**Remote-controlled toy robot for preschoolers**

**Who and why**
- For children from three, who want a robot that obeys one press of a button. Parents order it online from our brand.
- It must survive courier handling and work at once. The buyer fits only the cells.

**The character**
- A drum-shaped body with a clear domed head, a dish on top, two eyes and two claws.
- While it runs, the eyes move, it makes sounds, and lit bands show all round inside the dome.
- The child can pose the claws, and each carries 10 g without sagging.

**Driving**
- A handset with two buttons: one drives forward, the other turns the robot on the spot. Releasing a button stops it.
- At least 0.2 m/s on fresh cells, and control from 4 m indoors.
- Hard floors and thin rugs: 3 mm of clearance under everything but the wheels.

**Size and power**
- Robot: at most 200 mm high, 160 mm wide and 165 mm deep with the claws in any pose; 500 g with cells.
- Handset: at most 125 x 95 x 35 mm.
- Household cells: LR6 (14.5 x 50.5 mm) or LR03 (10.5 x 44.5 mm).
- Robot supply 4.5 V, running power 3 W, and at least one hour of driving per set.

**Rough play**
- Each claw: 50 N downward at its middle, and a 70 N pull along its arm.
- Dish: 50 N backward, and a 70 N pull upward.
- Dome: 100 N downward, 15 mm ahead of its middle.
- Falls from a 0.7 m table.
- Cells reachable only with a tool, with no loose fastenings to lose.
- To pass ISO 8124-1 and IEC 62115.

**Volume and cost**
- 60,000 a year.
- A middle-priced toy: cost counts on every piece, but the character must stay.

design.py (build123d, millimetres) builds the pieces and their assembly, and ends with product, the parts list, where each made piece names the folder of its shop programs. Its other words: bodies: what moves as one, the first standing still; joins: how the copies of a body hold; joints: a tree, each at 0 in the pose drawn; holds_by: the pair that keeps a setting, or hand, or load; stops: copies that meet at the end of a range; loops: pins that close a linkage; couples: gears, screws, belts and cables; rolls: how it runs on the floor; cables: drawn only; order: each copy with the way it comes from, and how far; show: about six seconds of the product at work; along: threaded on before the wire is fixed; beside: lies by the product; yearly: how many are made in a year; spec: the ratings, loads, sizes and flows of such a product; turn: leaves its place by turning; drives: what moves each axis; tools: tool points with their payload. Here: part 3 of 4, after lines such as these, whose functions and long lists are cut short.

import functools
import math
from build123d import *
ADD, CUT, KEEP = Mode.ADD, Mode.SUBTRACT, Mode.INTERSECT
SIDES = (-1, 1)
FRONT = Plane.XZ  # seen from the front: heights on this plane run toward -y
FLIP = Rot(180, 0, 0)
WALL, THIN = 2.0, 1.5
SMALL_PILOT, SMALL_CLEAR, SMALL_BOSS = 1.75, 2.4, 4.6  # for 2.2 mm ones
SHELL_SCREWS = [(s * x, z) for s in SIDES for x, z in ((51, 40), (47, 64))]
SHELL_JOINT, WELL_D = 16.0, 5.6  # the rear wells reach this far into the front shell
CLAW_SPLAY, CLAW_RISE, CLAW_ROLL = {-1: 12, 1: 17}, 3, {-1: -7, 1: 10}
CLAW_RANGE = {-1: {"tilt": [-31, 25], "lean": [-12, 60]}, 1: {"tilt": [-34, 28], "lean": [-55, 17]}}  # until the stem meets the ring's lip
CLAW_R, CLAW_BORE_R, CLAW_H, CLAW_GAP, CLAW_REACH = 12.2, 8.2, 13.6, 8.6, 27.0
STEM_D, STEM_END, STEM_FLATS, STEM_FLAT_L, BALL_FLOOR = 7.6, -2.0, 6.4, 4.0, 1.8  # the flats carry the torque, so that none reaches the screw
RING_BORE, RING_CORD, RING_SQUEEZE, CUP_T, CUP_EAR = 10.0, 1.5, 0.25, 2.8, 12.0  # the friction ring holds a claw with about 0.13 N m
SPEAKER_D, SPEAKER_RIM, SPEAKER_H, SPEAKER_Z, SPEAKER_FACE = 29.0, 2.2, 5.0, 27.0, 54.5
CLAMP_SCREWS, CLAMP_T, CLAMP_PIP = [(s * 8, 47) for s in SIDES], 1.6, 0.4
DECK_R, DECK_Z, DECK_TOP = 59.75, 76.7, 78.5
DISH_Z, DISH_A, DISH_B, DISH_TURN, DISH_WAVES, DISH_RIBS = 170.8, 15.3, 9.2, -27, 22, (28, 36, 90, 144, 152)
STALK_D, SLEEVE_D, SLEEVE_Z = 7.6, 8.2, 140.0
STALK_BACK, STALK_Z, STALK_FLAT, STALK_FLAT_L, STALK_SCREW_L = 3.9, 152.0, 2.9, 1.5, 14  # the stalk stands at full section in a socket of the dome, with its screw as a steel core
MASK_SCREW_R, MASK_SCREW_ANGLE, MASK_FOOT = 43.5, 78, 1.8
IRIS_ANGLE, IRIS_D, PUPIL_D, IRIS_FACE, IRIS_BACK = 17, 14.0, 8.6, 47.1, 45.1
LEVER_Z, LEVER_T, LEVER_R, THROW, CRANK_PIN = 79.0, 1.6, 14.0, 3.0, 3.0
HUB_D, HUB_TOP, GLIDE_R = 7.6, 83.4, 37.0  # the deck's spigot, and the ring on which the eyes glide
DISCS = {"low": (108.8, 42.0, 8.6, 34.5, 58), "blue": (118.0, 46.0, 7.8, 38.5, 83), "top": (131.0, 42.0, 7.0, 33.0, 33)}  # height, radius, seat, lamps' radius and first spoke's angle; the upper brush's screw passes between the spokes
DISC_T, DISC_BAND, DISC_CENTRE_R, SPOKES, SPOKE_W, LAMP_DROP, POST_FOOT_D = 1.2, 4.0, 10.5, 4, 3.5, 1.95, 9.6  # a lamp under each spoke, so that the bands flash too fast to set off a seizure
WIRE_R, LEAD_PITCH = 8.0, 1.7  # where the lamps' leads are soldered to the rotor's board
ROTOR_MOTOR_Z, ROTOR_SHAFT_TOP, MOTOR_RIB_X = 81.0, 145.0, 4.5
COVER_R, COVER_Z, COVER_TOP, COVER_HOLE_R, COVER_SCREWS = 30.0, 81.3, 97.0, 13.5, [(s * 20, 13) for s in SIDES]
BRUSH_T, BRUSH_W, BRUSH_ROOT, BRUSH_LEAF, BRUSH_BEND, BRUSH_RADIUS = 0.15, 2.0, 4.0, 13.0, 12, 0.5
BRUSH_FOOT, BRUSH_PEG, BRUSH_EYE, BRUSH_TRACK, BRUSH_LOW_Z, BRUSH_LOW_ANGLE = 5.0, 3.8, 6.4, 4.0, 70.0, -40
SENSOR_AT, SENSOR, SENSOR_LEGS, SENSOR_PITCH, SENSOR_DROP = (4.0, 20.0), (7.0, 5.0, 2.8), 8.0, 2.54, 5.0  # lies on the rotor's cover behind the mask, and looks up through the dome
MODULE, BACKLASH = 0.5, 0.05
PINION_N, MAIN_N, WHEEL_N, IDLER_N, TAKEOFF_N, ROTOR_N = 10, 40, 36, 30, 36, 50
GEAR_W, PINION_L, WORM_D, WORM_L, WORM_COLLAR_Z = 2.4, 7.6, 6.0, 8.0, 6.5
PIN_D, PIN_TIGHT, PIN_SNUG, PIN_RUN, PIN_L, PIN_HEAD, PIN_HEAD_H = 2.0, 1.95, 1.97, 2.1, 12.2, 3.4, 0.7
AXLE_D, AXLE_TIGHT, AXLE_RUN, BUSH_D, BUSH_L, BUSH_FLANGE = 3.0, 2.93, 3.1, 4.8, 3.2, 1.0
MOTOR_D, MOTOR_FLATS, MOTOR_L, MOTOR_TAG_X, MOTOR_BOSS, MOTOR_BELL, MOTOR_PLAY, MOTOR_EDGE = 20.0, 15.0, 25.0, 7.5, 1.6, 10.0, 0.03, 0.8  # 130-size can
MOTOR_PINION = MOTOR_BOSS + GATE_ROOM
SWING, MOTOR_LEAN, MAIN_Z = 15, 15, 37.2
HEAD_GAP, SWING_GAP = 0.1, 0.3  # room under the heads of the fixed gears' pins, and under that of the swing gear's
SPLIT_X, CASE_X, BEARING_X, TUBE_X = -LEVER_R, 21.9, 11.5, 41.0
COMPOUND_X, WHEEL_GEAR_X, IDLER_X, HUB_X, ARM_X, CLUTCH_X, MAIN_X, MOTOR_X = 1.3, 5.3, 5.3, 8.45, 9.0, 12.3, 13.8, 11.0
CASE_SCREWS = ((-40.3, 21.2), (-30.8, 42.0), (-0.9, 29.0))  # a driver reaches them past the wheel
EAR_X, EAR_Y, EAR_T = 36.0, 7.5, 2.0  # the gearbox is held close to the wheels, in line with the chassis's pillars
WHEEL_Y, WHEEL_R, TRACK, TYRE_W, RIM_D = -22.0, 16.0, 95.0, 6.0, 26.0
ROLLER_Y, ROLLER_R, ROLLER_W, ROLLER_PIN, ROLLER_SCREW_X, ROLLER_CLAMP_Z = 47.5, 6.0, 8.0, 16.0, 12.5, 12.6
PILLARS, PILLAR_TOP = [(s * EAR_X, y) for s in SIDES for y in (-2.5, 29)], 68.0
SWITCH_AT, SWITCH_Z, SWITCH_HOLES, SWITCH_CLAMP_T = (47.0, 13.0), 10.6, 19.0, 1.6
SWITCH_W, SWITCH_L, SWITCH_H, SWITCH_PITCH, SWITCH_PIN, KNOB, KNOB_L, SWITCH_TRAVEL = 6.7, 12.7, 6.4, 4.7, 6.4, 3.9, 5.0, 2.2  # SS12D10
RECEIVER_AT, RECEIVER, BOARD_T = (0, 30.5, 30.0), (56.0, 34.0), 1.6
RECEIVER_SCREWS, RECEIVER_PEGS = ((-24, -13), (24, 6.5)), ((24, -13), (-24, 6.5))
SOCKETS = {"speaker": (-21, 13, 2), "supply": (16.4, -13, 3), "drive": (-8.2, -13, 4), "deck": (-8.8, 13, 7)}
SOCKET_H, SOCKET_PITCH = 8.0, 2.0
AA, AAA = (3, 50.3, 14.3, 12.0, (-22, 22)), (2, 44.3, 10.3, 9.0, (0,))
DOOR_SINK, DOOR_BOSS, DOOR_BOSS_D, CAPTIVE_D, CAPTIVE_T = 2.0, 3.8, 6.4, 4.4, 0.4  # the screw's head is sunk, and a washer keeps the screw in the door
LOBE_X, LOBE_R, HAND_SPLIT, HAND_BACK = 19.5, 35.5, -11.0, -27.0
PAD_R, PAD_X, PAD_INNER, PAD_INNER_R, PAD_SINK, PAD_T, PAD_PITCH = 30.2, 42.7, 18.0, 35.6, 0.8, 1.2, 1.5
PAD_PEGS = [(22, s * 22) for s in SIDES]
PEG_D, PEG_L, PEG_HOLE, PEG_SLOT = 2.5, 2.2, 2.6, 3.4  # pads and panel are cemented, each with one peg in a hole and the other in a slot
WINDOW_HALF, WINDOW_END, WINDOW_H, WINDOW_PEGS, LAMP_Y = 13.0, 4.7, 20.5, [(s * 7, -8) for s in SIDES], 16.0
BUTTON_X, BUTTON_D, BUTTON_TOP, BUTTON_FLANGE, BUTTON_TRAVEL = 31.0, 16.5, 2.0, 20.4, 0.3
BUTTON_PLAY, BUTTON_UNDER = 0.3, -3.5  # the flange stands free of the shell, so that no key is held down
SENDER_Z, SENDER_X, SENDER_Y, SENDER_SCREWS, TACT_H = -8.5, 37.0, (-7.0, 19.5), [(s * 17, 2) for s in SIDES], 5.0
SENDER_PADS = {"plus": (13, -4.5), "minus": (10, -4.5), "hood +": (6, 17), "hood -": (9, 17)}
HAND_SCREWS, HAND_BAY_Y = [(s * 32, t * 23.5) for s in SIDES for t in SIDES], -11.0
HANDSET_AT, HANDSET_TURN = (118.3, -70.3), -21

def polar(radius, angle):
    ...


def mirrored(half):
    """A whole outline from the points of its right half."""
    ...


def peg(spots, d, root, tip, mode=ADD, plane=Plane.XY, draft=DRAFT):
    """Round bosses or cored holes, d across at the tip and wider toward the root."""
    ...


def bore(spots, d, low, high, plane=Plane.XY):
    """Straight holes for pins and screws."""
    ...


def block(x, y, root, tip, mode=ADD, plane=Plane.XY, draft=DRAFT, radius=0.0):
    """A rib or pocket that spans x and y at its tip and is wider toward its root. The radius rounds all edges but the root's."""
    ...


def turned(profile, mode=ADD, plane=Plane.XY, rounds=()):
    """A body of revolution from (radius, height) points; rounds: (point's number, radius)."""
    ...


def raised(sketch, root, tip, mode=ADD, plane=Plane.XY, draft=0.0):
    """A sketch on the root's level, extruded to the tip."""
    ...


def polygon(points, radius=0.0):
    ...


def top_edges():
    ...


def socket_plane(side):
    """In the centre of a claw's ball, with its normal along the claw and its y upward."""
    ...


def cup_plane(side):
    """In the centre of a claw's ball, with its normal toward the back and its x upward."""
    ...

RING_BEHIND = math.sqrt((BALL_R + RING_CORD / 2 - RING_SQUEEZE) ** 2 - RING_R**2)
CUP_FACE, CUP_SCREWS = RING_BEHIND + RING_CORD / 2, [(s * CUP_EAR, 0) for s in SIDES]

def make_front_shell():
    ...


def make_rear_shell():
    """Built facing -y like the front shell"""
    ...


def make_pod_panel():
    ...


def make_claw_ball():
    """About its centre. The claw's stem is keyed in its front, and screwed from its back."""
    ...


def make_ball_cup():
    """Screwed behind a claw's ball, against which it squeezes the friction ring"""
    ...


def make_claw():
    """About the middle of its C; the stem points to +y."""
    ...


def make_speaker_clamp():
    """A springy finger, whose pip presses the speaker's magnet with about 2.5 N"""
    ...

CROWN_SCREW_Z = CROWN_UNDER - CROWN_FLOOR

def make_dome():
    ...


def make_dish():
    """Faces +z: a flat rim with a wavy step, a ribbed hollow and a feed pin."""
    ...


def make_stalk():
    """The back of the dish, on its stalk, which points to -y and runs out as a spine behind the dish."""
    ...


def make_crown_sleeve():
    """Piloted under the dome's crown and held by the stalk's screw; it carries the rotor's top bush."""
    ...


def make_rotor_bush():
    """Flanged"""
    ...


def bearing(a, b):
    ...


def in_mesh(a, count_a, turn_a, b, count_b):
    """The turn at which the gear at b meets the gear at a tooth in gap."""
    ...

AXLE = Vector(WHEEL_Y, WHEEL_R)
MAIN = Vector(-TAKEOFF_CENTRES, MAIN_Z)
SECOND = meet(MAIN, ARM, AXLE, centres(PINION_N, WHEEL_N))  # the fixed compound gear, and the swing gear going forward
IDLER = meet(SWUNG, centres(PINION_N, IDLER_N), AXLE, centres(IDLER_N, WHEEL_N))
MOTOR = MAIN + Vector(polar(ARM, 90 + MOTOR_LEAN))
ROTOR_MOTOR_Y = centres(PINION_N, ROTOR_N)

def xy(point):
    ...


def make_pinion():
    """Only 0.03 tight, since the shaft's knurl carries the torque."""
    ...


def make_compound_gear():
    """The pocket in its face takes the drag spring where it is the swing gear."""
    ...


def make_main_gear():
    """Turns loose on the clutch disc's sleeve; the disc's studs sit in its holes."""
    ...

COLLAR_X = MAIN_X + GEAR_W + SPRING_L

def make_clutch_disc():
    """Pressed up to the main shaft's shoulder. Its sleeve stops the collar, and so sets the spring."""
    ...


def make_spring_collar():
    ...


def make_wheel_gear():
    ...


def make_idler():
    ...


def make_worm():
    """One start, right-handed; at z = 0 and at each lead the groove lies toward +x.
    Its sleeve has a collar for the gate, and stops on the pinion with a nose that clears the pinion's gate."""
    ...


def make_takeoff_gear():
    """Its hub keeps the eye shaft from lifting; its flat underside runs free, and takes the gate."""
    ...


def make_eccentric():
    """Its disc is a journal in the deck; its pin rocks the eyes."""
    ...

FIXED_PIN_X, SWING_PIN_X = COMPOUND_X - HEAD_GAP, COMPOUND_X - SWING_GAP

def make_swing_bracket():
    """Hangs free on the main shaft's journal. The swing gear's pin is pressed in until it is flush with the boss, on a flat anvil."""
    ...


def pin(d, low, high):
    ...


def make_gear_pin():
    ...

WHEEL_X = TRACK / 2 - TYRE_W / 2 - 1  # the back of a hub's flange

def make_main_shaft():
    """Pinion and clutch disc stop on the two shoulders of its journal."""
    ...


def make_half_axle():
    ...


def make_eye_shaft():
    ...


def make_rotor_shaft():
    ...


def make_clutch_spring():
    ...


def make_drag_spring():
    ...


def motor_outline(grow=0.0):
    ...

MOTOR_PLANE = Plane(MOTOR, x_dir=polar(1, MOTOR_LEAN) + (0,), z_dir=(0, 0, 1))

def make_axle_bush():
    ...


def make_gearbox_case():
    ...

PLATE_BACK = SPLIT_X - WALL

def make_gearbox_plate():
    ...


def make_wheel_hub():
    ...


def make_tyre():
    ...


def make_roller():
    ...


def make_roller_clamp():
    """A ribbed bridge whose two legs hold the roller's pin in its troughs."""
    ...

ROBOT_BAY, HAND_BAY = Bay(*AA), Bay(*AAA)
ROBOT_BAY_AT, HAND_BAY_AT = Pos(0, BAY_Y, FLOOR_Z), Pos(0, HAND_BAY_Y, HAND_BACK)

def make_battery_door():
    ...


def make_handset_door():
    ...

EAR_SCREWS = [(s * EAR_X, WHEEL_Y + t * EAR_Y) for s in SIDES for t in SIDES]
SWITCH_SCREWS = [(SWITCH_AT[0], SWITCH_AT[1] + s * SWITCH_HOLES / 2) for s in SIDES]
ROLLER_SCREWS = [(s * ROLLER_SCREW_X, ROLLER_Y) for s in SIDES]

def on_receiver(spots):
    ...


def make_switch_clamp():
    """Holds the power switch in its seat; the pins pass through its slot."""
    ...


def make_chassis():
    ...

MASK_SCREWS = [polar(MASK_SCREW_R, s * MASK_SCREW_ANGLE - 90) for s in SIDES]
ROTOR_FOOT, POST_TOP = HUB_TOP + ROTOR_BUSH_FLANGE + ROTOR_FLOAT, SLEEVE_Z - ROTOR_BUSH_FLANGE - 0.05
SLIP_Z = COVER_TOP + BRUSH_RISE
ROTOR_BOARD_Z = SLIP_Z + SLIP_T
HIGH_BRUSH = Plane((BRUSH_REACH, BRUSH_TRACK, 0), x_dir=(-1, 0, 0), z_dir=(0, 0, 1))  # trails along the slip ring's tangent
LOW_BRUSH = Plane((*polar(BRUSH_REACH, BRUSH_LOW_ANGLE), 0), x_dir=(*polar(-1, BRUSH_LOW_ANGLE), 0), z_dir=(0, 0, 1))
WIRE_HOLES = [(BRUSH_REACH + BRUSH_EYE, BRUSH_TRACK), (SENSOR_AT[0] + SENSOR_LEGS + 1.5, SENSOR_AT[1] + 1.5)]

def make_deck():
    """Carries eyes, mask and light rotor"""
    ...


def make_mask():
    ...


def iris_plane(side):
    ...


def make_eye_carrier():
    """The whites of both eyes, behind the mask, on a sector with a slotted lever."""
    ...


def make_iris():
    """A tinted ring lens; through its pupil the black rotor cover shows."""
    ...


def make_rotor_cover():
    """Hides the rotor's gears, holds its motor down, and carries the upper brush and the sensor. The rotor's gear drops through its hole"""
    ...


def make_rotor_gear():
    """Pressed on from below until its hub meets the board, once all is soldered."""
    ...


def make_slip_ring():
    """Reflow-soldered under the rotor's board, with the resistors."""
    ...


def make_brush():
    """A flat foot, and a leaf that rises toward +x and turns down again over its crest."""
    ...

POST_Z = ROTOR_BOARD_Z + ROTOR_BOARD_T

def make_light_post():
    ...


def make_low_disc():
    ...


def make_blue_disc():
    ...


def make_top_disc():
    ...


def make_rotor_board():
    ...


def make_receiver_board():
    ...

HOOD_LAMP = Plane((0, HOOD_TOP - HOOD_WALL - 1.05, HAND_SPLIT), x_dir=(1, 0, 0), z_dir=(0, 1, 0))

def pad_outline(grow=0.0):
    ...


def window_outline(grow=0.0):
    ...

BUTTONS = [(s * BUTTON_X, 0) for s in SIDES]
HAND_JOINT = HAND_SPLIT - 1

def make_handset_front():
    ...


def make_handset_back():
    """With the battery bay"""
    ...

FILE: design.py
@functools.cache
def make_grip_pad():
    """Studded, with a hole for its button."""
    field = (pad_outline(-0.9) - Pos(BUTTON_X, 0) * Face(Wire.make_circle(BUTTON_D / 2 + 1.3))).faces()[0]
    spots = [(BUTTON_X + i * PAD_PITCH, j * PAD_PITCH) for i in range(-16, 9) for j in range(-20, 21)]
    with BuildPart() as p:
        raised(pad_outline(), 0, PAD_T)
        peg(PAD_PEGS, PEG_D, 0, -PEG_L, draft=0)
        bore([(BUTTON_X, 0)], BUTTON_D + 1, 0, PAD_T)
        peg([spot for spot in spots if field.is_inside(spot)], 0.4, PAD_T, PAD_T + 0.12, draft=75)
    return p.part


@functools.cache
def make_dark_panel():
    top = PAD_T + 0.2
    with BuildPart() as p:
        raised(window_outline(), 0, top)
        chamfer(p.edges().group_by(Axis.Z)[-1], 0.4)
        block((-WINDOW_HALF + 1.5, WINDOW_HALF - 1.5), (-0.3, 0.3), top, top - 0.25, CUT, draft=20)
        peg(WINDOW_PEGS, PEG_D, 0, -PEG_L, draft=0)
        bore([(0, LAMP_Y)], 3.1, 0, top)
    return p.part


def button(sign):
    flange = -WALL - BUTTON_PLAY
    with BuildPart() as p:
        turned([(0, BUTTON_TOP), (BUTTON_D / 2 - 0.1, BUTTON_TOP), (BUTTON_D / 2, flange), (BUTTON_FLANGE / 2, flange), (BUTTON_FLANGE / 2, BUTTON_UNDER), (BUTTON_D / 2 - 1.4, BUTTON_UNDER),
                (BUTTON_D / 2 - 1.6, BUTTON_TOP - 1.6), (1.5, BUTTON_TOP - 1.6), (1.4, SENDER_Z + TACT_H), (0, SENDER_Z + TACT_H)], rounds=[(1, 0.9)])
        bore([(0, BUTTON_FLANGE / 2 + 0.2)], 2.1, BUTTON_UNDER, flange)
        raised(sign, BUTTON_TOP, BUTTON_TOP + 0.3)
    return p.part


@functools.cache
def make_forward_button():
    return button(polygon(mirrored([(0, 5), (3, 1.6), (1, 1.6), (1, -5)])))


@functools.cache
def make_spin_button():
    with BuildSketch() as arrow:
        Circle(5)
        Circle(3.3, mode=CUT)
        Polygon((0, 0), polar(12, 65), polar(12, 130), polar(12, 190), polar(12, 240), align=None, mode=KEEP)
        Polygon(polar(2.1, 236), polar(6.2, 236), polar(4.6, 280), align=None)
    return button(arrow.sketch)


@functools.cache
def make_sender_board():
    with BuildPart() as p:
        block((-SENDER_X, SENDER_X), SENDER_Y, 0, BOARD_T, draft=0)
        bore(SENDER_SCREWS, SMALL_CLEAR, 0, BOARD_T)
    return p.part


# ---------------------------------------------------------------- bought parts

@functools.cache
def tapping_screw(d, length):
    head, high = 1.9 * d, 0.83 * d
    with BuildPart() as p:
        turned([(0, -length), (0.1 * d, -length), (d / 2, 0.8 * d - length), (d / 2, 0), (head / 2, 0), (head / 2, 0.48 * d), (head / 3, high), (0, high)])
        for turn in (0, 90):
            with Locations(Pos(0, 0, high) * Rot(0, 0, turn)):
                Box(d, 0.22 * d, d, mode=CUT)
    return p.part


@functools.cache
def make_motor():
    """130-size can: its face is z = 0, and its tags stand on the end bell."""
    with BuildPart() as p:
        raised(motor_outline(), -MOTOR_L, 0)
        fillet(top_edges(), MOTOR_EDGE)
        peg([(0, 0)], MOTOR_BELL, -MOTOR_L - 2, -MOTOR_L, draft=0)
        peg([(0, 0)], 6, 0, MOTOR_BOSS, draft=0)
        for s in SIDES:
            block((s * MOTOR_TAG_X - 0.2, s * MOTOR_TAG_X + 0.2), (-1, 1), -MOTOR_L, -MOTOR_L - 3.5, draft=0)
        bore([(0, 0)], PIN_D + 0.06, -MOTOR_L - 1, MOTOR_BOSS)
    return p.part


def make_motor_shaft():
    return pin(PIN_D, -MOTOR_L - 0.9, MOTOR_PINION + PINION_L)


def cell(length, d):
    with BuildPart() as p:
        turned([(0, 0), (d / 2 - 0.4, 0), (d / 2, 0.5), (d / 2, length - 1.7), (d / 2 - 0.4, length - 1.2), (0.18 * d, length - 1.2), (0.18 * d, length), (0, length)])
    return p.part


@functools.cache
def make_lamp():
    with BuildPart() as p:
        turned([(0, 0), (1.9, 0), (1.9, 1), (1.5, 1), (1.5, 5.16), (0, 5.16)], rounds=[(4, 1.35)])
        block((-1.5, 1.5), (-0.25, 0.25), 0, -4, draft=0)
    return p.part


def o_ring(inner, cord):
    with BuildPart() as p:
        Torus((inner + cord) / 2, cord / 2)
    return p.part


def washer(hole, d, thick):
    with BuildPart() as p:
        turned([(hole / 2, 0), (d / 2, 0), (d / 2, thick), (hole / 2, thick)])
    return p.part


def make_speaker():
    """Its cone faces -z."""
    r = SPEAKER_D / 2
    with BuildPart() as p:
        turned([(0, 1.2), (5, 1.6), (r - 1.2, 0.5), (r - 1.2, 0), (r, 0), (r, SPEAKER_RIM), (7.5, 3.2), (7.5, SPEAKER_H), (0, SPEAKER_H)])
        block((-4, 4), (-12.5, -9.5), 2, 3.4, draft=0)
    return p.part


def make_switch():
    """SS12D10 slide switch: its face lies on z = 0, with the knob below."""
    slot = (KNOB + SWITCH_TRAVEL) / 2
    with BuildPart() as p:
        block((-SWITCH_W / 2, SWITCH_W / 2), (-SWITCH_L / 2, SWITCH_L / 2), 0, SWITCH_H, draft=0)
        for y in (-SWITCH_PITCH, 0, SWITCH_PITCH):
            block((-0.6, 0.6), (y - 0.4, y + 0.4), SWITCH_H, SWITCH_H + SWITCH_PIN, draft=0)
        block((-KNOB / 2 - 0.05, KNOB / 2 + 0.05), (-slot, slot), 0, 3.05, CUT, draft=0)
    return p.part


def make_switch_slider():
    with BuildPart() as p:
        block((-KNOB / 2, KNOB / 2), (-KNOB / 2, KNOB / 2), 3, -KNOB_L, draft=0)
    return p.part


def make_key():
    """6 x 6 tactile switch."""
    with BuildPart() as p:
        block((-3, 3), (-3, 3), 0, 3.5, draft=0)
        bore([(0, 0)], 3.6, 2.5 - BUTTON_TRAVEL, 3.5)
    return p.part


def make_key_plunger():
    with BuildPart() as p:
        peg([(0, 0)], 3.5, 2.5, TACT_H, draft=0)
    return p.part


def make_connector(name):
    """JST PH socket with its keyed plug."""
    half = SOCKETS[name][2] * SOCKET_PITCH / 2 + 0.95
    with BuildPart() as p:
        block((-half, half), (-2.8, 1.7), 0, 6, draft=0)
        block((0.05 - half, half - 0.05), (-2.2, 1.2), 6, SOCKET_H, draft=0)
    return p.part


def make_sensor():
    """Infrared receiver module, lying on its back with its legs bent down."""
    length, width, thick = SENSOR
    with BuildPart() as p:
        block((-length / 2, length / 2), (-width / 2, width / 2), 0, thick, draft=0)
        turned([(0, thick), (2, thick), (2, thick + 2), (0, thick + 2)], plane=Plane((-0.8, 0, 0)), rounds=[(2, 1.8)])
        for y in (-SENSOR_PITCH, 0, SENSOR_PITCH):
            leg = (y - 0.25, y + 0.25)
            block((length / 2 - 0.1, SENSOR_LEGS + 0.15), leg, 1, 1.3, draft=0)
            block((SENSOR_LEGS - 0.15, SENSOR_LEGS + 0.15), leg, 1.3, -SENSOR_DROP, draft=0)
    return p.part


# ---------------------------------------------------------------- places

ACROSS = Plane.YZ.location  # the gearbox's frame
HANDSET = Pos(*HANDSET_AT, LOBE_R) * Rot(0, 0, HANDSET_TURN) * Rot(90, 0, 0)
DISH = Pos(0, 0, DISH_Z) * Rot(0, 0, DISH_TURN) * Rot(90, 0, 0) * Pos(0, 0, STALK_BACK)
SPEAKER = FRONT.location * Pos(0, SPEAKER_Z, SPEAKER_FACE) * FLIP * Rot(0, 0, -90)
DRIVE_MOTOR = ACROSS * MOTOR_PLANE.location * Pos(0, 0, MOTOR_X)
ROTOR_MOTOR = Pos(0, ROTOR_MOTOR_Y, ROTOR_MOTOR_Z)
BRUSHES = [HIGH_BRUSH.location * Pos(0, 0, COVER_TOP), LOW_BRUSH.location * Pos(0, 0, BRUSH_LOW_Z - BRUSH_T)]
SENSOR_PLACE = Pos(*SENSOR_AT, COVER_TOP)
DISC_AT = {which: Pos(0, 0, disc[0]) * Rot(0, 0, disc[4]) for which, disc in DISCS.items()}
SPOKE_AT = {which: [place * Rot(0, 0, k * 360 / SPOKES) for k in range(SPOKES)] for which, place in DISC_AT.items()}
LAMP_AT = {which: [place * Pos(DISCS[which][3], 0, -LAMP_DROP) * Rot(0, 90, 0) * Rot(0, 0, 90) for place in places] for which, places in SPOKE_AT.items()}
SOCKET_AT = {name: Pos(*RECEIVER_AT) * Pos(x, y, BOARD_T) for name, (x, y, _) in SOCKETS.items()}
SOCKET = {s: socket_plane(s).location for s in SIDES}
BALL = {s: SOCKET[s] * Rot(0, 0, CLAW_ROLL[s]) for s in SIDES}
CUP = {s: cup_plane(s).location for s in SIDES}
DOOR_SCREWS = [place * Pos(*at) for place, bay in ((ROBOT_BAY_AT, ROBOT_BAY), (HANDSET * HAND_BAY_AT, HAND_BAY)) for at in bay.screws]
SECOND_TURN = in_mesh(MAIN, PINION_N, 0, SECOND, MAIN_N)
WHEEL_TURN = in_mesh(SECOND, PINION_N, SECOND_TURN, AXLE, WHEEL_N)


def across(shaft, x, turn=0.0, side=1):
    """On one of the gearbox's shafts, x from the middle toward that side."""
    return ACROSS * Pos(shaft.X, shaft.Y, side * x) * Rot(0, 0, turn) * (FLIP if side < 0 else Location())


def spot(place, x=0.0, y=0.0, z=0.0):
    return list((place * Pos(x, y, z)).position)


if __name__ == "__main__":
    screw, small_screw, short_screw = tapping_screw(2.6, 8), tapping_screw(2.2, 6.5), tapping_screw(2.2, 5)
    assembly = Compound(children=[
        Location() * make_chassis(),  # Chassis-1
        Location() * make_front_shell(),  # Front shell-1
        Rot(0, 0, 180) * make_rear_shell(),  # Rear shell-1
        *[Rot(0, 0, turn) * make_pod_panel() for turn in (180, 0)],  # Pod panel
        *[FRONT.location * Pos(x, z, SHELL_JOINT - WALL) * FLIP * screw for x, z in SHELL_SCREWS],  # Shell screw
        *[Pos(x, y, PILLAR_TOP - WALL) * FLIP * screw for x, y in PILLARS],  # Chassis screw
        *[BALL[s] * make_claw_ball() for s in SIDES],  # Claw ball
        *[BALL[s] * Pos(0, 0, CLAW_REACH) * Rot(-90, 0, 0) * make_claw() for s in SIDES],  # Claw
        *[BALL[s] * Pos(0, 0, STEM_END - BALL_FLOOR) * FLIP * screw for s in SIDES],  # Claw screw
        *[CUP[s] * Pos(0, 0, RING_BEHIND) * o_ring(RING_BORE, RING_CORD) for s in SIDES],  # Friction ring
        *[CUP[s] * Pos(0, 0, CUP_FACE) * make_ball_cup() for s in SIDES],  # Ball cup
        *[CUP[s] * Pos(x, y, CUP_FACE + CUP_T) * screw for s in SIDES for x, y in CUP_SCREWS],  # Cup screw
        SPEAKER * make_speaker(),  # Speaker-1
        FRONT.location * Pos(0, 0, SPEAKER_FACE - SPEAKER_H - CLAMP_T) * make_speaker_clamp(),  # Speaker clamp-1
        *[FRONT.location * Pos(x, z, SPEAKER_FACE - SPEAKER_H - CLAMP_T) * FLIP * small_screw for x, z in CLAMP_SCREWS],  # Speaker screw
        Location() * make_dome(),  # Dome-1

        DISH * make_dish(),  # Dish-1
        DISH * make_stalk(),  # Stalk-1
        Location() * make_crown_sleeve(),  # Crown sleeve-1
        Pos(0, 0, CROWN_SCREW_Z) * FLIP * tapping_screw(2.6, STALK_SCREW_L),  # Stalk screw-1
        Location() * make_deck(),  # Deck-1
        Location() * make_mask(),  # Mask-1
        *[Pos(x, y, DECK_TOP + MASK_FOOT) * small_screw for x, y in MASK_SCREWS],  # Mask screw
        Location() * make_eye_carrier(),  # Eye carrier-1
        *[iris_plane(s).location * Pos(0, 0, IRIS_BACK) * make_iris() for s in SIDES],  # Iris
        Location() * make_rotor_cover(),  # Rotor cover-1
        *[Pos(x, y, COVER_TOP) * small_screw for x, y in COVER_SCREWS],  # Cover screw
        SENSOR_PLACE * make_sensor(),  # Infrared sensor-1
        ROTOR_MOTOR * make_motor(),  # Rotor motor-1
        ROTOR_MOTOR * make_motor_shaft(),  # Rotor motor shaft-1
        *[place * make_rotor_bush() for place in (Pos(0, 0, HUB_TOP), Pos(0, 0, SLEEVE_Z) * FLIP)],  # Rotor bush
        Location() * make_rotor_shaft(),  # Rotor shaft-1
        Location() * make_rotor_gear(),  # Rotor gear-1
        Pos(0, 0, SLIP_Z) * make_slip_ring(),  # Slip ring-1
        *[place * make_brush() for place in BRUSHES],  # Brush
        *[place * short_screw for place in (BRUSHES[0] * Pos(0, 0, BRUSH_T), BRUSHES[1] * FLIP)],  # Brush screw
        Pos(0, 0, ROTOR_BOARD_Z) * make_rotor_board(),  # Rotor board-1
        Location() * make_light_post(),  # Light post-1
        DISC_AT["low"] * make_low_disc(),  # Low disc-1
        DISC_AT["blue"] * make_blue_disc(),  # Blue disc-1
        DISC_AT["top"] * make_top_disc(),  # Top disc-1
        *[place * make_lamp() for which in ("low", "top") for place in LAMP_AT[which]],  # Red lamp
        *[place * make_lamp() for place in LAMP_AT["blue"]],  # Blue lamp
        ACROSS * make_gearbox_plate(),  # Gearbox plate-1
        ACROSS * make_gearbox_case(),  # Gearbox case-1
        *[ACROSS * Pos(y, z, PLATE_BACK) * FLIP * screw for y, z in CASE_SCREWS],  # Case screw
        *[Pos(x, y, WHEEL_R + EAR_T / 2 + 0.05) * screw for x, y in EAR_SCREWS],  # Gearbox screw
        DRIVE_MOTOR * make_motor(),  # Drive motor-1
        DRIVE_MOTOR * make_motor_shaft(),  # Drive motor shaft-1
        across(MOTOR, MOTOR_X + MOTOR_PINION, in_mesh(MAIN, MAIN_N, 0, MOTOR, PINION_N)) * make_pinion(),  # Pinion-1
        across(MAIN, -PINION_L / 2) * make_pinion(),  # Pinion-2
        ROTOR_MOTOR * Pos(0, 0, MOTOR_PINION) * Rot(0, 0, in_mesh(Vector(), ROTOR_N, 0, Vector(0, ROTOR_MOTOR_Y), PINION_N)) * make_pinion(),  # Pinion-3
        across(MAIN, 0) * make_main_shaft(),  # Main shaft-1
        across(MAIN, SPLIT_X) * make_worm(),  # Worm-1
        across(MAIN, CLUTCH_X) * make_clutch_disc(),  # Clutch disc-1
        across(MAIN, MAIN_X) * make_main_gear(),  # Main gear-1
        across(MAIN, MAIN_X + GEAR_W) * make_clutch_spring(),  # Clutch spring-1
        across(MAIN, COLLAR_X) * make_spring_collar(),  # Spring collar-1
        across(MAIN, 0, bearing(MAIN, SECOND)) * make_swing_bracket(),  # Swing bracket-1
        across(SECOND, SWING_PIN_X) * make_drag_spring(),  # Drag spring-1
        *[across(SECOND, COMPOUND_X, SECOND_TURN, s) * make_compound_gear() for s in SIDES],  # Compound gear
        *[across(SECOND, x, 0, s) * make_gear_pin() for s, x in zip(SIDES, (FIXED_PIN_X, SWING_PIN_X))],  # Gear pin
        across(IDLER, IDLER_X - HEAD_GAP) * make_gear_pin(),  # Gear pin-3
        across(IDLER, IDLER_X, in_mesh(AXLE, WHEEL_N, WHEEL_TURN, IDLER, IDLER_N)) * make_idler(),  # Idler-1
        *[across(AXLE, WHEEL_GEAR_X, WHEEL_TURN, s) * make_wheel_gear() for s in SIDES],  # Wheel gear
        *[across(AXLE, 0, 0, s) * make_half_axle() for s in SIDES],  # Half axle
        *[across(AXLE, TUBE_X - BUSH_FLANGE, 0, s) * make_axle_bush() for s in SIDES],  # Axle bush
        *[across(AXLE, WHEEL_X, 0, s) * make_wheel_hub() for s in SIDES],  # Wheel hub
        *[across(AXLE, WHEEL_X + 1, 0, s) * make_tyre() for s in SIDES],  # Tyre
        Pos(-LEVER_R, 0, MAIN_Z) * make_takeoff_gear(),  # Take-off gear-1
        Pos(-LEVER_R, 0, 0) * make_eye_shaft(),  # Eye shaft-1
        Pos(-LEVER_R, 0, 0) * make_eccentric(),  # Eccentric-1
        ACROSS * Pos(ROLLER_Y, ROLLER_R, -ROLLER_W / 2) * make_roller(),  # Roller-1
        ACROSS * Pos(ROLLER_Y, ROLLER_R, -ROLLER_PIN / 2) * pin(PIN_D, 0, ROLLER_PIN),  # Roller pin-1
        Pos(0, ROLLER_Y, ROLLER_CLAMP_Z) * make_roller_clamp(),  # Roller clamp-1
        *[Pos(x, y, ROLLER_CLAMP_Z + 1.8) * small_screw for x, y in ROLLER_SCREWS],  # Roller screw
        Pos(*SWITCH_AT, SWITCH_Z) * make_switch(),  # Power switch-1
        Pos(*SWITCH_AT, SWITCH_Z) * Pos(0, SWITCH_TRAVEL / 2, 0) * make_switch_slider(),  # Switch slider-1
        Pos(*SWITCH_AT, SWITCH_Z + SWITCH_H) * make_switch_clamp(),  # Switch clamp-1
        *[Pos(x, y, SWITCH_Z + SWITCH_H + SWITCH_CLAMP_T) * small_screw for x, y in SWITCH_SCREWS],  # Switch screw
        Pos(*RECEIVER_AT) * make_receiver_board(),  # Receiver board-1
        SOCKET_AT["speaker"] * make_connector("speaker"),  # Speaker connector-1
        SOCKET_AT["supply"] * make_connector("supply"),  # Supply connector-1
        SOCKET_AT["drive"] * make_connector("drive"),  # Drive connector-1
        SOCKET_AT["deck"] * make_connector("deck"),  # Deck connector-1
        *[Pos(x, y, RECEIVER_AT[2] + BOARD_T) * small_screw for x, y in on_receiver(RECEIVER_SCREWS)],  # Receiver screw
        ROBOT_BAY_AT * ROBOT_BAY.end_places()[0] * ROBOT_BAY.contact("+"),  # Plus contact-1
        ROBOT_BAY_AT * ROBOT_BAY.end_places()[1] * ROBOT_BAY.contact("-"),  # Minus contact-1
        *[ROBOT_BAY_AT * place * ROBOT_BAY.contact("-", "+") for place in ROBOT_BAY.link_places()],  # Link contact
        *[ROBOT_BAY_AT * place * cell(*AA[1:3]) for place in ROBOT_BAY.cell_places()],  # AA cell
        ROBOT_BAY_AT * make_battery_door(),  # Battery door-1
        *[place * Pos(0, 0, DOOR_SINK) * FLIP * small_screw for place in DOOR_SCREWS],  # Door screw
        *[place * Pos(0, 0, DOOR_BOSS - CAPTIVE_T) * washer(2.2, CAPTIVE_D, CAPTIVE_T) for place in DOOR_SCREWS],  # Captive washer
        HANDSET * make_handset_front(),  # Handset front-1
        HANDSET * make_handset_back(),  # Handset back-1
        *[HANDSET * Pos(x, y, HAND_JOINT - WALL) * FLIP * screw for x, y in HAND_SCREWS],  # Handset screw
        *[HANDSET * Pos(0, 0, -PAD_SINK) * Rot(0, 0, turn) * make_grip_pad() for turn in (180, 0)],  # Grip pad
        HANDSET * Pos(0, 0, -PAD_SINK) * make_dark_panel(),  # Dark panel-1
        HANDSET * Pos(*BUTTONS[0]) * make_forward_button(),  # Forward button-1
        HANDSET * Pos(*BUTTONS[1]) * make_spin_button(),  # Spin button-1
        HANDSET * Pos(0, 0, SENDER_Z - BOARD_T) * make_sender_board(),  # Sender board-1
        *[HANDSET * Pos(x, y, SENDER_Z) * make_key() for x, y in BUTTONS],  # Key
        *[HANDSET * Pos(x, y, SENDER_Z) * make_key_plunger() for x, y in BUTTONS],  # Key plunger
        HANDSET * Pos(0, LAMP_Y, SENDER_Z + 4) * make_lamp(),  # Indicator-1
        HANDSET * HOOD_LAMP.location * make_lamp(),  # Hood lamp-1
        *[HANDSET * Pos(x, y, SENDER_Z - BOARD_T) * FLIP * small_screw for x, y in SENDER_SCREWS],  # Sender screw
        HANDSET * HAND_BAY_AT * HAND_BAY.end_places()[0] * HAND_BAY.contact("+"),  # Small plus contact-1
        HANDSET * HAND_BAY_AT * HAND_BAY.end_places()[1] * HAND_BAY.contact("-"),  # Small minus contact-1
        HANDSET * HAND_BAY_AT * HAND_BAY.link_places()[0] * HAND_BAY.contact("-", "+"),  # Small link contact-1
        *[HANDSET * HAND_BAY_AT * place * cell(*AAA[1:3]) for place in HAND_BAY.cell_places()],  # AAA cell
        HANDSET * HAND_BAY_AT * make_handset_door(),  # Handset door-1
    ])


# ---------------------------------------------------------------- the product

def made(name, material, finish, **more):
    return {name: {"folder": name.lower().replace(" ", "_").replace("-", ""), "material": material, "finish": finish, **more}}


def each(name, *numbers):
    return [f"{name}-{k}" for k in numbers]


def one(*names):
    return [f"{name}-1" for name in names]


def put(copies, way=None, travel=30, **more):
    return {"put": [copies] if isinstance(copies, str) else copies, **({"from": list(way), "travel": travel} if way else {}), **more}


def group(name, *steps):
    return {"group": name, "steps": list(steps)}


def hinge(name, at, axis, on="frame", **more):
    return {"name": name, "type": "hinge", "on": on, "moves": name, "at": list(at), "axis": list(axis), **more}


def gears(follows, drive, ratio, follower, driver):
    return {"follows": follows, "drive": drive, "ratio": ratio, "between": [follower, driver]}


def wire(colour, points, start, end, body="frame", d=1.0, place=Location()):
    """A lead through these points, which leaves along start and arrives along end."""
    ways = [start, *(Vector(b) - Vector(a) for a, b in zip(points, points[2:])), end]
    turn = Location((0, 0, 0), tuple(place.orientation))
    return {"d": d, "finish": f"{colour} plastic", "through": [[body, spot(place, *p), spot(turn, *Vector(w).normalized())] for p, w in zip(points, ways)]}


def plug(name, pole, above=0.0):
    return spot(SOCKET_AT[name], (pole - (SOCKETS[name][2] + 1) / 2) * SOCKET_PITCH, 0, SOCKET_H + above)


def contact(name, what, grams, **more):
    return {name: {"bought": f"push-in battery contact {what}, nickel-plated steel, barbed", "material": "steel", "finish": "nickel", "grams": grams, **more}}


def tag(motor, side, beyond=0.0):
    return spot(motor, side * MOTOR_TAG_X, 0, -MOTOR_L - 3.5 - beyond)


def lamp_lead(which, place, side):
    rise, lamp_r = DISCS[which][0] - POST_Z, DISCS[which][3]
    riser = [(WIRE_R, side * 0.5, 5 - rise), (WIRE_R, side * 0.5, -6)] if which != "low" else []
    points = [(WIRE_R, side * LEAD_PITCH / 2, -rise), *riser, (WIRE_R + 3.5, side * 0.8, -LAMP_DROP), (lamp_r - 4, side, -LAMP_DROP)]
    return wire("red" if side > 0 else "black", points, UP, RIGHT, "rotor", 0.7, place)


UP, DOWN, RIGHT, LEFT, BACK, AHEAD = (0, 0, 1), (0, 0, -1), (1, 0, 0), (-1, 0, 0), (0, 1, 0), (0, -1, 0)
FACE, BEHIND = ((*polar(s, HANDSET_TURN - 90), 0) for s in (1, -1))
OUT = {s: tuple(socket_plane(s).z_dir) for s in SIDES}
IN = {s: tuple(-socket_plane(s).z_dir) for s in SIDES}
RED, SILVER, WHITE, BLACK, GREY, IVORY = "#e0212a plastic", "#b8bac4 paint", "#f0eff4 plastic", "#141418 plastic", "#c9c9cf plastic", "#f2efe4 plastic"
POM, STEEL = "acetal (POM)", "cold-heading steel C10C"
DRIVE_MOTOR_UNIT, ROTOR_MOTOR_UNIT = "130-size DC motor 4.5 V 9000 rpm 0.6 mNm 0.4 A, knurled shaft", "130-size DC motor 4.5 V 7000 rpm 0.25 mNm 0.15 A, knurled shaft"
SLIDE_SWITCH, KEY = "slide switch SS12D10 2 A 125 V with detent", "tactile switch 6 x 6 x 5 with return spring 1.6 N"
FIRST_STAGE, LAST_STAGES = MAIN_N / PINION_N, MAIN_N / PINION_N * WHEEL_N / PINION_N
PLUS_TAG, MINUS_TAG = (spot(ROBOT_BAY_AT, *ROBOT_BAY.tag(k)) for k in (0, 1))
HAND_PLUS, HAND_MINUS = (spot(HAND_BAY_AT, *HAND_BAY.tag(k) - Vector(0.2, 0, 1.3)) for k in (0, 1))
SWITCH_PINS = [(SWITCH_AT[0], SWITCH_AT[1] + y, SWITCH_Z + SWITCH_H + SWITCH_PIN) for y in (0, SWITCH_PITCH)]
BRUSH_EYES = [spot(place, -BRUSH_EYE) for place in BRUSHES]
SPEAKER_WAY = [(-14, -47, 28), (-23, -39, 33), (-28, -25, 37), (-28.5, -5, 42), (-28, 14, 46), (-27, 28, 52), (-24.5, 38, 52)]
SENSOR_PINS = {"violet": (-1, 5), "black": (0, 6), "orange": (1, 7)}  # signal, ground and supply: its leg, and its pole of the deck's plug
HAND_LOOP = [(3, -22, -9.5), (-10, -23, -8), (-14.5, -18.5, -7), (-10, -14, -6.2), (3, -13.5, -6)]  # lets the handset's halves lie side by side
CONTACTS, SMALL_CONTACTS = one("Plus contact", "Minus contact") + each("Link contact", 1, 2), one("Small plus contact", "Small minus contact", "Small link contact")
CONNECTORS = [f"{name.title()} connector-1" for name in SOCKETS]
LAMPS = {"Low disc-1": each("Red lamp", 1, 2, 3, 4), "Blue disc-1": each("Blue lamp", 1, 2, 3, 4), "Top disc-1": each("Red lamp", 5, 6, 7, 8)}
SENDER = {name: (*at, SENDER_Z) for name, at in SENDER_PADS.items()}

product = {
    "name": "Remote-controlled toy robot with infrared handset",
    "yearly": 60000,
    "pieces": {
        **made("Front shell", "ABS", RED), **made("Rear shell", "ABS", RED), **made("Pod panel", "ABS", RED),
        **made("Chassis", "ABS", RED), **made("Battery door", "ABS", RED),
        **made("Claw ball", POM, BLACK), **made("Ball cup", "ABS", BLACK), **made("Claw", "ABS", SILVER), **made("Speaker clamp", "ABS", BLACK, flexible=True),
        **made("Dome", "PC", "clear"), **made("Dish", "ABS", SILVER), **made("Stalk", "ABS", SILVER), **made("Crown sleeve", "ABS", GREY),
        **made("Deck", "ABS", GREY), **made("Mask", "ABS", BLACK), **made("Eye carrier", "ABS", WHITE), **made("Iris", "PC", "#12aadc plastic"),
        **made("Rotor cover", "ABS", BLACK), **made("Rotor gear", POM, IVORY), **made("Rotor bush", POM, IVORY), **made("Light post", "PC", "#d93a48 plastic"),
        **made("Low disc", "PC", "#f5505a plastic"), **made("Blue disc", "PC", "#6cc0f2 plastic"), **made("Top disc", "PC", "#f5505a plastic"),
        **made("Rotor shaft", STEEL, "nickel"), **made("Slip ring", "brass C260", "nickel"), **made("Brush", "phosphor bronze", "bronze", flexible=True),
        **made("Gearbox plate", "ABS", WHITE), **made("Gearbox case", "ABS", WHITE),
        **made("Pinion", POM, IVORY), **made("Worm", POM, IVORY), **made("Clutch disc", POM, IVORY), **made("Main gear", POM, IVORY),
        **made("Spring collar", POM, IVORY), **made("Swing bracket", POM, IVORY), **made("Compound gear", POM, IVORY), **made("Idler", POM, IVORY),
        **made("Wheel gear", POM, IVORY), **made("Take-off gear", POM, IVORY), **made("Eccentric", POM, IVORY), **made("Axle bush", POM, IVORY),
        **made("Main shaft", STEEL, "nickel"), **made("Eye shaft", STEEL, "nickel"), **made("Half axle", STEEL, "nickel"), **made("Gear pin", STEEL, "nickel"),
        **made("Clutch spring", "stainless steel 304", "stainless steel"), **made("Drag spring", "stainless steel 304", "stainless steel"),
        **made("Wheel hub", "PP", BLACK), **made("Tyre", "TPE", "black rubber"), **made("Roller", POM, BLACK), **made("Roller clamp", "ABS", BLACK), **made("Switch clamp", "ABS", BLACK),
        **made("Receiver board", "FR4", "green"), **made("Rotor board", "FR4", "green"), **made("Sender board", "FR4", "green"),
        **made("Handset front", "ABS", WHITE), **made("Handset back", "ABS", WHITE), **made("Handset door", "ABS", WHITE),
        **made("Grip pad", "ABS", "#aaa7a4 plastic"), **made("Dark panel", "PC", "#1a1416 plastic"),
        **made("Forward button", "ABS", WHITE), **made("Spin button", "ABS", WHITE),
        **{f"{name} screw": {"bought": "TAPPING 2.6x8"} for name in ("Shell", "Chassis", "Case", "Gearbox", "Handset", "Claw", "Cup")},
        **{f"{name} screw": {"bought": "TAPPING 2.2x6.5"} for name in ("Speaker", "Mask", "Cover", "Roller", "Receiver", "Switch", "Door", "Sender")},
        "Brush screw": {"bought": "TAPPING 2.2x5"},
        "Stalk screw": {"bought": f"TAPPING 2.6x{STALK_SCREW_L}"},
        "Friction ring": {"bought": "ORING 10x1.5"},
        **contact("Plus contact", "AA 12 x 12, pip and solder tag", 0.5),
        **contact("Minus contact", "AA 12 x 12, clinched spring 6 N and solder tag", 0.7, flexible=True),
        **contact("Link contact", "AA 27 x 12, pip and clinched spring 6 N", 1.2, flexible=True),
        **contact("Small plus contact", "AAA 9 x 9, pip and solder tag", 0.3),
        **contact("Small minus contact", "AAA 9 x 9, clinched spring 4 N and solder tag", 0.4, flexible=True),
        **contact("Small link contact", "AAA 20 x 9, pip and clinched spring 4 N", 0.7, flexible=True),
        "Captive washer": {"bought": "polyamide retaining washer for a 2.2 screw, 4.4 x 0.4", "material": "PA6", "finish": IVORY, "grams": 0.01},
        "Roller pin": {"bought": "ISO2338 2x16"},
        "AA cell": {"bought": "CELL AA"},
        "AAA cell": {"bought": "CELL AAA"},
        "Drive motor": {"bought": DRIVE_MOTOR_UNIT, "material": "steel", "finish": "zinc steel", "grams": 16},
        "Drive motor shaft": {"bought": DRIVE_MOTOR_UNIT, "material": "steel", "finish": "steel", "grams": 0.9},
        "Rotor motor": {"bought": ROTOR_MOTOR_UNIT, "material": "steel", "finish": "zinc steel", "grams": 16},
        "Rotor motor shaft": {"bought": ROTOR_MOTOR_UNIT, "material": "steel", "finish": "steel", "grams": 0.9},
        "Speaker": {"bought": "speaker 29 mm 8 ohm 0.25 W", "material": "steel", "finish": BLACK, "grams": 5},
        "Power switch": {"bought": SLIDE_SWITCH, "material": "steel", "finish": "nickel", "grams": 1.3},
        "Switch slider": {"bought": SLIDE_SWITCH, "material": "PA6", "finish": BLACK, "grams": 0.1},
        "Key": {"bought": KEY, "material": "PA6", "finish": BLACK, "grams": 0.2},
        "Key plunger": {"bought": KEY, "material": "PA6", "finish": BLACK, "grams": 0.03},
        # Each connector is two parts, a socket on the board and a plug on its leads
        **{f"{name.title()} connector": {"bought": f"JST PH {poles}-pole socket with keyed plug 2 A", "material": "PA6", "finish": IVORY, "grams": poles / 10} for name, (_, _, poles) in SOCKETS.items()},
        "Infrared sensor": {"bought": "infrared receiver module 38 kHz for unbroken code, 2.5 to 5.5 V (TSSP58038)", "material": "PC", "finish": BLACK, "grams": 0.3},
        "Red lamp": {"bought": "LED 3", "finish": "red plastic"},
        "Blue lamp": {"bought": "LED 3", "finish": "blue plastic"},
        "Indicator": {"bought": "LED 3", "finish": "red plastic"},
        "Hood lamp": {"bought": "infrared LED, 3 mm, 940 nm, 200 mA pulsed (VSLB3940)", "material": "PC", "finish": "clear", "grams": 0.1},
    },
    "bodies": {
        "frame": ["Chassis-1"],
        "reversing wheel": one("Wheel gear", "Half axle", "Wheel hub", "Tyre"),
        "one-way wheel": ["Wheel gear-2", "Half axle-2", "Wheel hub-2", "Tyre-2"],
        "second gear": ["Compound gear-1"],
        # The main gear is loose on its shaft, and ratchets over the clutch disc's studs when the wheels are forced
        "main shaft": [*one("Main shaft", "Worm", "Clutch disc", "Main gear", "Clutch spring", "Spring collar"), "Pinion-2"],
        "drive motor": one("Drive motor shaft", "Pinion"),
        "swing": ["Swing bracket-1", "Gear pin-2", "Drag spring-1"],
        "swing gear": ["Compound gear-2"],
        "idler": ["Idler-1"],
        "eye crank": one("Take-off gear", "Eye shaft", "Eccentric"),
        "eyes": ["Eye carrier-1", *each("Iris", 1, 2)],
        "rotor": [*one("Rotor shaft", "Rotor gear", "Slip ring", "Rotor board", "Light post", "Low disc", "Blue disc", "Top disc"), *(lamp for lamps in LAMPS.values() for lamp in lamps)],
        "rotor motor": ["Rotor motor shaft-1", "Pinion-3"],
        "roller": ["Roller-1"],
        "right claw": one("Claw", "Claw ball", "Claw screw"),
        "left claw": ["Claw-2", "Claw ball-2", "Claw screw-2"],
        "power": ["Switch slider-1"],
        # A button only rests on its key's plunger, which stays behind when the button takes up its play outward
        "forward button": one("Forward button", "Key plunger"),
        "spin button": ["Spin button-1", "Key plunger-2"],
    },
    "joins": [
        *([a, b, "press"] for a, b in (
            ("Pinion-1", "Drive motor shaft-1"), ("Pinion-2", "Main shaft-1"), ("Pinion-3", "Rotor motor shaft-1"),
            ("Worm-1", "Main shaft-1"), ("Clutch disc-1", "Main shaft-1"), ("Spring collar-1", "Main shaft-1"),
            ("Gear pin-1", "Gearbox plate-1"), ("Gear pin-2", "Swing bracket-1"), ("Gear pin-3", "Gearbox case-1"),
            *((f"{a}-{k}", f"{b}-{k}") for k in (1, 2) for a, b in (("Wheel gear", "Half axle"), ("Wheel hub", "Half axle"), ("Tyre", "Wheel hub"))),
            ("Take-off gear-1", "Eye shaft-1"), ("Eccentric-1", "Eye shaft-1"),
            ("Rotor gear-1", "Rotor shaft-1"), ("Rotor bush-1", "Deck-1"), ("Rotor bush-2", "Crown sleeve-1"), ("Rotor motor-1", "Deck-1"),
            *((plate, "Chassis-1") for plate in CONTACTS), *((plate, "Handset back-1") for plate in SMALL_CONTACTS))),
        *([a, b, "glue"] for a, b in (
            ("Dish-1", "Stalk-1"), ("Stalk-1", "Dome-1"), ("Infrared sensor-1", "Rotor cover-1"), ("Iris-1", "Eye carrier-1"), ("Iris-2", "Eye carrier-1"),
            ("Light post-1", "Rotor shaft-1"), *((lamp, disc) for disc, lamps in LAMPS.items() for lamp in lamps),
            *((disc, "Light post-1") for disc in one("Low disc", "Blue disc", "Top disc")),
            *((cover, "Handset front-1") for cover in ("Grip pad-1", "Grip pad-2", "Dark panel-1")))),
        *([a, b, "solder"] for a, b in (
            ("Rotor board-1", "Rotor shaft-1"), ("Slip ring-1", "Rotor board-1"),
            *((socket, "Receiver board-1") for socket in CONNECTORS),
            *((part, "Sender board-1") for part in ("Key-1", "Key-2", "Indicator-1")))),
    ],
    "joints": [
        hinge("reversing wheel", (-TRACK / 2, *xy(AXLE)), RIGHT),
        hinge("one-way wheel", (TRACK / 2, *xy(AXLE)), RIGHT),
        hinge("second gear", (-ARM_X / 2, *xy(SECOND)), RIGHT),
        hinge("main shaft", (0, *xy(MAIN)), RIGHT),
        hinge("drive motor", (MOTOR_X, *xy(MOTOR)), RIGHT),
        hinge("swing", (ARM_X, *xy(MAIN)), RIGHT, range=[-SWING, 0], holds_by="load"),
        hinge("swing gear", (ARM_X / 2, *xy(SECOND)), RIGHT, on="swing"),
        hinge("idler", (IDLER_X + 1, *xy(IDLER)), RIGHT),
        hinge("eye crank", (-LEVER_R, 0, MAIN_Z), UP),
        hinge("eyes", (0, 0, LEVER_Z + 2), UP, range=[-12.4, 12.4]),
        hinge("rotor", (0, 0, ROTOR_FOOT), UP),
        hinge("rotor motor", (0, ROTOR_MOTOR_Y, ROTOR_MOTOR_Z), UP),
        hinge("roller", (0, ROLLER_Y, ROLLER_R), RIGHT),
        *({"name": name, "type": "ball", "on": "frame", "moves": name, "at": spot(SOCKET[s]), "axis": OUT[s], "range": {**CLAW_RANGE[s], "turn": [-180, 180]}, "holds_by": [f"Friction ring-{k}", f"Claw ball-{k}"]}
          for k, s, name in zip((1, 2), SIDES, ("right claw", "left claw"))),
        {"name": "power", "type": "slide", "on": "frame", "moves": "power", "at": [*SWITCH_AT, SWITCH_Z], "axis": AHEAD, "range": [0, SWITCH_TRAVEL], "holds_by": one("Switch slider", "Power switch")},
        *({"name": name, "type": "slide", "on": "frame", "moves": name, "at": spot(HANDSET, x, y, -1), "axis": BEHIND, "range": [-BUTTON_PLAY, BUTTON_TRAVEL], "holds_by": [f"Key plunger-{k}", f"Key-{k}"]}
          for k, name, (x, y) in zip((1, 2), ("forward button", "spin button"), BUTTONS)),
    ],
    "stops": [
        *({"joint": "swing", "at": at, "between": one("Swing bracket", "Gearbox case")} for at in (-SWING, 0)),
        *({"joint": "power", "at": at, "between": one("Switch slider", "Power switch")} for at in (0, SWITCH_TRAVEL)),
        {"joint": "forward button", "at": -BUTTON_PLAY, "between": one("Forward button", "Handset front")},
        {"joint": "forward button", "at": BUTTON_TRAVEL, "between": one("Key plunger", "Key")},
        {"joint": "spin button", "at": -BUTTON_PLAY, "between": one("Spin button", "Handset front")},
        {"joint": "spin button", "at": BUTTON_TRAVEL, "between": ["Key plunger-2", "Key-2"]},
    ],
    "loops": [{"between": ["eyes", "eye crank"], "type": "slot", "at": [-LEVER_R - THROW, 0, LEVER_Z + LEVER_T / 2], "axis": UP, "along": RIGHT}],
    # Going forward, as drawn, the swing gear drives the one-way wheel's gear. When the motor reverses, the braked swing gear
    # carries the bracket to its other stop, the swing gear drives that wheel through the idler, and the robot spins.
    "couples": [
        gears("second gear", "reversing wheel", -WHEEL_N / PINION_N, "Compound gear-1", "Wheel gear-1"),
        gears("main shaft", "second gear", -MAIN_N / PINION_N, "Pinion-2", "Compound gear-1"),
        gears("drive motor", "main shaft", -MAIN_N / PINION_N, "Pinion-1", "Main gear-1"),
        gears("swing gear", "main shaft", -PINION_N / MAIN_N, "Compound gear-2", "Pinion-2"),
        gears("one-way wheel", "swing gear", -PINION_N / WHEEL_N, "Wheel gear-2", "Compound gear-2"),
        gears("idler", "one-way wheel", -WHEEL_N / IDLER_N, "Idler-1", "Wheel gear-2"),
        gears("eye crank", "main shaft", -1 / TAKEOFF_N, "Take-off gear-1", "Worm-1"),
        gears("rotor motor", "rotor", -ROTOR_N / PINION_N, "Pinion-3", "Rotor gear-1"),
    ],
    "rolls": {"along": AHEAD, "wheels": [["reversing wheel", "Tyre-1"], ["one-way wheel", "Tyre-2"], ["roller", "Roller-1"]], "driven_by": "reversing wheel"},
    # The drive motor gives 0.6 mN m running, through three meshes of 90%; drag spring and eyes take 0.4 mN m off the main shaft. The clutch ratchets at 4.3 mN m, which sets the peak.
    "drives": [
        {"joint": "reversing wheel", "by": one("Drive motor", "Drive motor shaft"), "rated": round((0.0006 * FIRST_STAGE * 0.9 - 0.0004) * LAST_STAGES * 0.9**2, 4), "peak": round(0.0039 * LAST_STAGES * 0.9**2, 3), "speed": round(9000 * 6 / FIRST_STAGE / LAST_STAGES)},
        {"joint": "rotor", "by": one("Rotor motor", "Rotor motor shaft"), "rated": 0.0011, "peak": 0.005, "speed": 7000 * 6 * PINION_N / ROTOR_N},
    ],
    "tools": [{"on": f"Claw-{k}", "at": spot(SOCKET[s], z=CLAW_REACH), "payload_kg": 0.01} for k, s in zip((1, 2), SIDES)],

    # Robot, 4.5 V from three AA cells, 0.65 A running and 1.4 A at most: plus tag, power switch, socket J1, polarity guard, resettable fuse of 1.1 A.
    #   Drive motor, 0.4 A, 0.8 A on the ratcheting clutch and 1.1 A stalled: transistor bridge, two chokes, its own resettable fuse (holds 0.5 A, trips by 1 A), socket J3.
    #   The bridge is off whenever no code comes in.
    #   Rotor motor, 0.15 A: one transistor, poles 1 and 2 of socket J4.  Lamps, 35 mA for all twelve: the same transistor, poles 3 and 4, both brushes, and a resistor for each on the rotor board.
    #   Infrared sensor, 1 mA from the decoder's filtered rail: poles 5 to 7.  Speaker: sound chip, 10 ohm resistor, socket J2.
    # Handset, 3 V from two AAA cells, 60 mA while a key is held: resettable fuse of 0.2 A, encoder, indicator, and the hood's infrared lamp, pulsed with 190 mA at 38 kHz.
    #   Its 110 mW/sr give the sensor 4.4 mW/m2 at 5 m, six times what it needs, which leaves room for light that falls in aslant.
    "cables": [
        wire("red", [PLUS_TAG, (30, 4, 32), (38, 9, 35), (45.5, 12.5, 30.5), SWITCH_PINS[0]], UP, DOWN),
        wire("red", [SWITCH_PINS[1], (45.5, 17.5, 30.5), (37, 17, 42), (24, 17, 48), plug("supply", 1, 3), plug("supply", 1)], UP, DOWN),
        wire("black", [MINUS_TAG, (-30, 31.5, 30), (-29, 31, 39), (-18, 29, 44), (10, 26, 44.5), (17.5, 21, 45), plug("supply", 3)], UP, DOWN),
        wire("blue", [tag(DRIVE_MOTOR, 1), (-22, -4, 52), (-21, 7, 51), (-13, 15, 47), plug("drive", 1)], LEFT, DOWN),
        wire("yellow", [tag(DRIVE_MOTOR, -1), (-24, -17, 50), (-25, -3, 54), (-21, 8, 53), (-8, 12, 48), plug("drive", 4)], LEFT, DOWN),
        # The deck's plug goes in before the shells are on, and the speaker's through the open back.
        *(wire(colour, [tag(ROTOR_MOTOR, s), (s * MOTOR_TAG_X, 19, 48.5), (3 * s - 7, 28, 50), (s - 13, 38, 52), plug("deck", pole, 5), plug("deck", pole)], DOWN, DOWN) for colour, s, pole in (("red", -1, 1), ("black", 1, 2))),
        wire("red", [BRUSH_EYES[0], (*WIRE_HOLES[0], COVER_TOP - 4), (*WIRE_HOLES[0], DECK_TOP + 1), (*WIRE_HOLES[0], DECK_Z - 3), (22, 10, 64), (16, 28, 57), (-4, 39, 54), plug("deck", 3, 6), plug("deck", 3)], DOWN, DOWN, d=0.8),
        wire("black", [BRUSH_EYES[1], (19.5, -10, 64), (22, 8, 60), (16, 28, 55), (-2, 39, 52), plug("deck", 4, 5), plug("deck", 4)], DOWN, DOWN, d=0.8),
        *(wire(colour, [spot(SENSOR_PLACE, SENSOR_LEGS, leg * SENSOR_PITCH, -SENSOR_DROP), *((WIRE_HOLES[1][0], WIRE_HOLES[1][1] + 0.9 * leg, z) for z in (DECK_TOP + 3, DECK_Z - 4)),
                        (13 + leg, 29, 64), (8 + leg, 40, 58), (2 * leg - 2, 44, 50), plug("deck", pole)], DOWN, DOWN, d=0.8) for colour, (leg, pole) in SENSOR_PINS.items()),
        *(wire("white", [spot(SPEAKER, s * 2.5, -11, 3.4), *((x, y, z + s) for x, y, z in SPEAKER_WAY), plug("speaker", pole, 5), plug("speaker", pole)], BACK, DOWN, d=0.8) for s, pole in ((1, 2), (-1, 1))),
        *(lamp_lead(which, place, s) for which in DISCS for place in SPOKE_AT[which] for s in SIDES),
        wire("red", [HAND_PLUS, (17, -18, -11), *((x, y, z - 0.5) for x, y, z in HAND_LOOP), (12, -12, -6), (13, -7.5, -4.8), SENDER["plus"]], LEFT, DOWN, d=0.7, place=HANDSET),
        wire("black", [HAND_MINUS, (19, -8, -11.6), (13, -17, -9.5), *((x, y, z + 0.5) for x, y, z in HAND_LOOP), (9, -11.5, -5.2), (10, -7.5, -4.8), SENDER["minus"]], LEFT, DOWN, d=0.7, place=HANDSET),
        *(wire(colour, [spot(HOOD_LAMP.location, s, 0, -4), (3 + 2 * s, 27, -7.5), (SENDER[pad][0], 20.3, -4.8), SENDER[pad]], AHEAD, DOWN, d=0.7, place=HANDSET) for colour, s, pad in (("red", -1, "hood +"), ("black", 1, "hood -"))),
    ],
    "order": [
        put("Chassis-1"),
        group("roller", put("Roller pin-1"), put("Roller-1", RIGHT, 15)),
        put("@roller", UP), put("Roller clamp-1", UP), put(each("Roller screw", 1, 2), UP),
        put(one("Power switch", "Switch slider"), UP), put("Switch clamp-1", UP), put(each("Switch screw", 1, 2), UP),
        put(CONTACTS, DOWN),
        # Each wheel is pressed on while its half of the gearbox is still open: the axle's inner end stands on an anvil, and a flat ram stops on its outer end.
        # Clutch disc and collar are pressed with the main shaft backed through its open bearing in the plate.
        *(group(f"wheel {k}", put(f"Wheel hub-{k}"), put(f"Tyre-{k}", way, 10)) for k, way in ((1, LEFT), (2, RIGHT))),
        group("gearbox",
              put("Gearbox plate-1"), put("Axle bush-1", LEFT, 8),
              group("first axle", put("Half axle-1"), put("Wheel gear-1", RIGHT, 8)),
              put("@first axle", RIGHT, 80), put("@wheel 1", LEFT, 15),
              group("take-off", put("Eye shaft-1"), put("Take-off gear-1", DOWN, 10), put("Eccentric-1", UP, 12)),
              put("@take-off", RIGHT),
              group("worm shaft", put("Main shaft-1"), put("Pinion-2", LEFT, 28), put("Worm-1", LEFT, 20)),
              put("@worm shaft", RIGHT, 20, lead=math.pi * MODULE, at=[0, *xy(MAIN)]),
              put("Compound gear-1", RIGHT, 40), put("Gear pin-1", RIGHT, 45),
              group("swing", put("Swing bracket-1"), put("Compound gear-2", LEFT, 10), put("Drag spring-1", LEFT, 10), put("Gear pin-2", LEFT, 15)),
              put("@swing", RIGHT),
              group("motor", put(one("Drive motor", "Drive motor shaft")), put("Pinion-1", RIGHT, 12)),
              put("@motor", RIGHT, 50),
              *(put(copy, RIGHT, 20) for copy in one("Clutch disc", "Main gear", "Clutch spring", "Spring collar")),
              group("case", put("Gearbox case-1"), put("Axle bush-2", RIGHT, 8), group("second axle", put("Half axle-2"), put("Wheel gear-2", LEFT, 8)),
                    put("@second axle", LEFT, 70), put("@wheel 2", RIGHT, 15), put("Idler-1", LEFT), put("Gear pin-3", LEFT, 40)),
              put("@case", RIGHT, 45), put(each("Case screw", 1, 2, 3), LEFT, 40)),
        put("@gearbox", UP, 75), put(each("Gearbox screw", 1, 2, 3, 4), UP, 65),
        group("receiver", put("Receiver board-1"), put(CONNECTORS, UP, 10)),
        put("@receiver", UP, 55), put(each("Receiver screw", 1, 2), UP, 55),
        # The deck goes onto the open chassis, and the eye lever onto its crank pin, in plain view.
        group("deck", put("Deck-1"), put("Rotor bush-1", UP, 8), put("Brush-2", DOWN), put("Brush screw-2", DOWN),
              group("rotor drive", put(one("Rotor motor", "Rotor motor shaft")), put("Pinion-3", UP)), put("@rotor drive", UP, 60)),
        put("@deck", UP, 35), put(each("Chassis screw", 1, 2, 3, 4), DOWN, 80),
        group("eyes", put("Eye carrier-1"), *(put(f"Iris-{k}", iris_plane(s).z_dir, 10) for k, s in zip((1, 2), SIDES))),
        put("@eyes", UP),
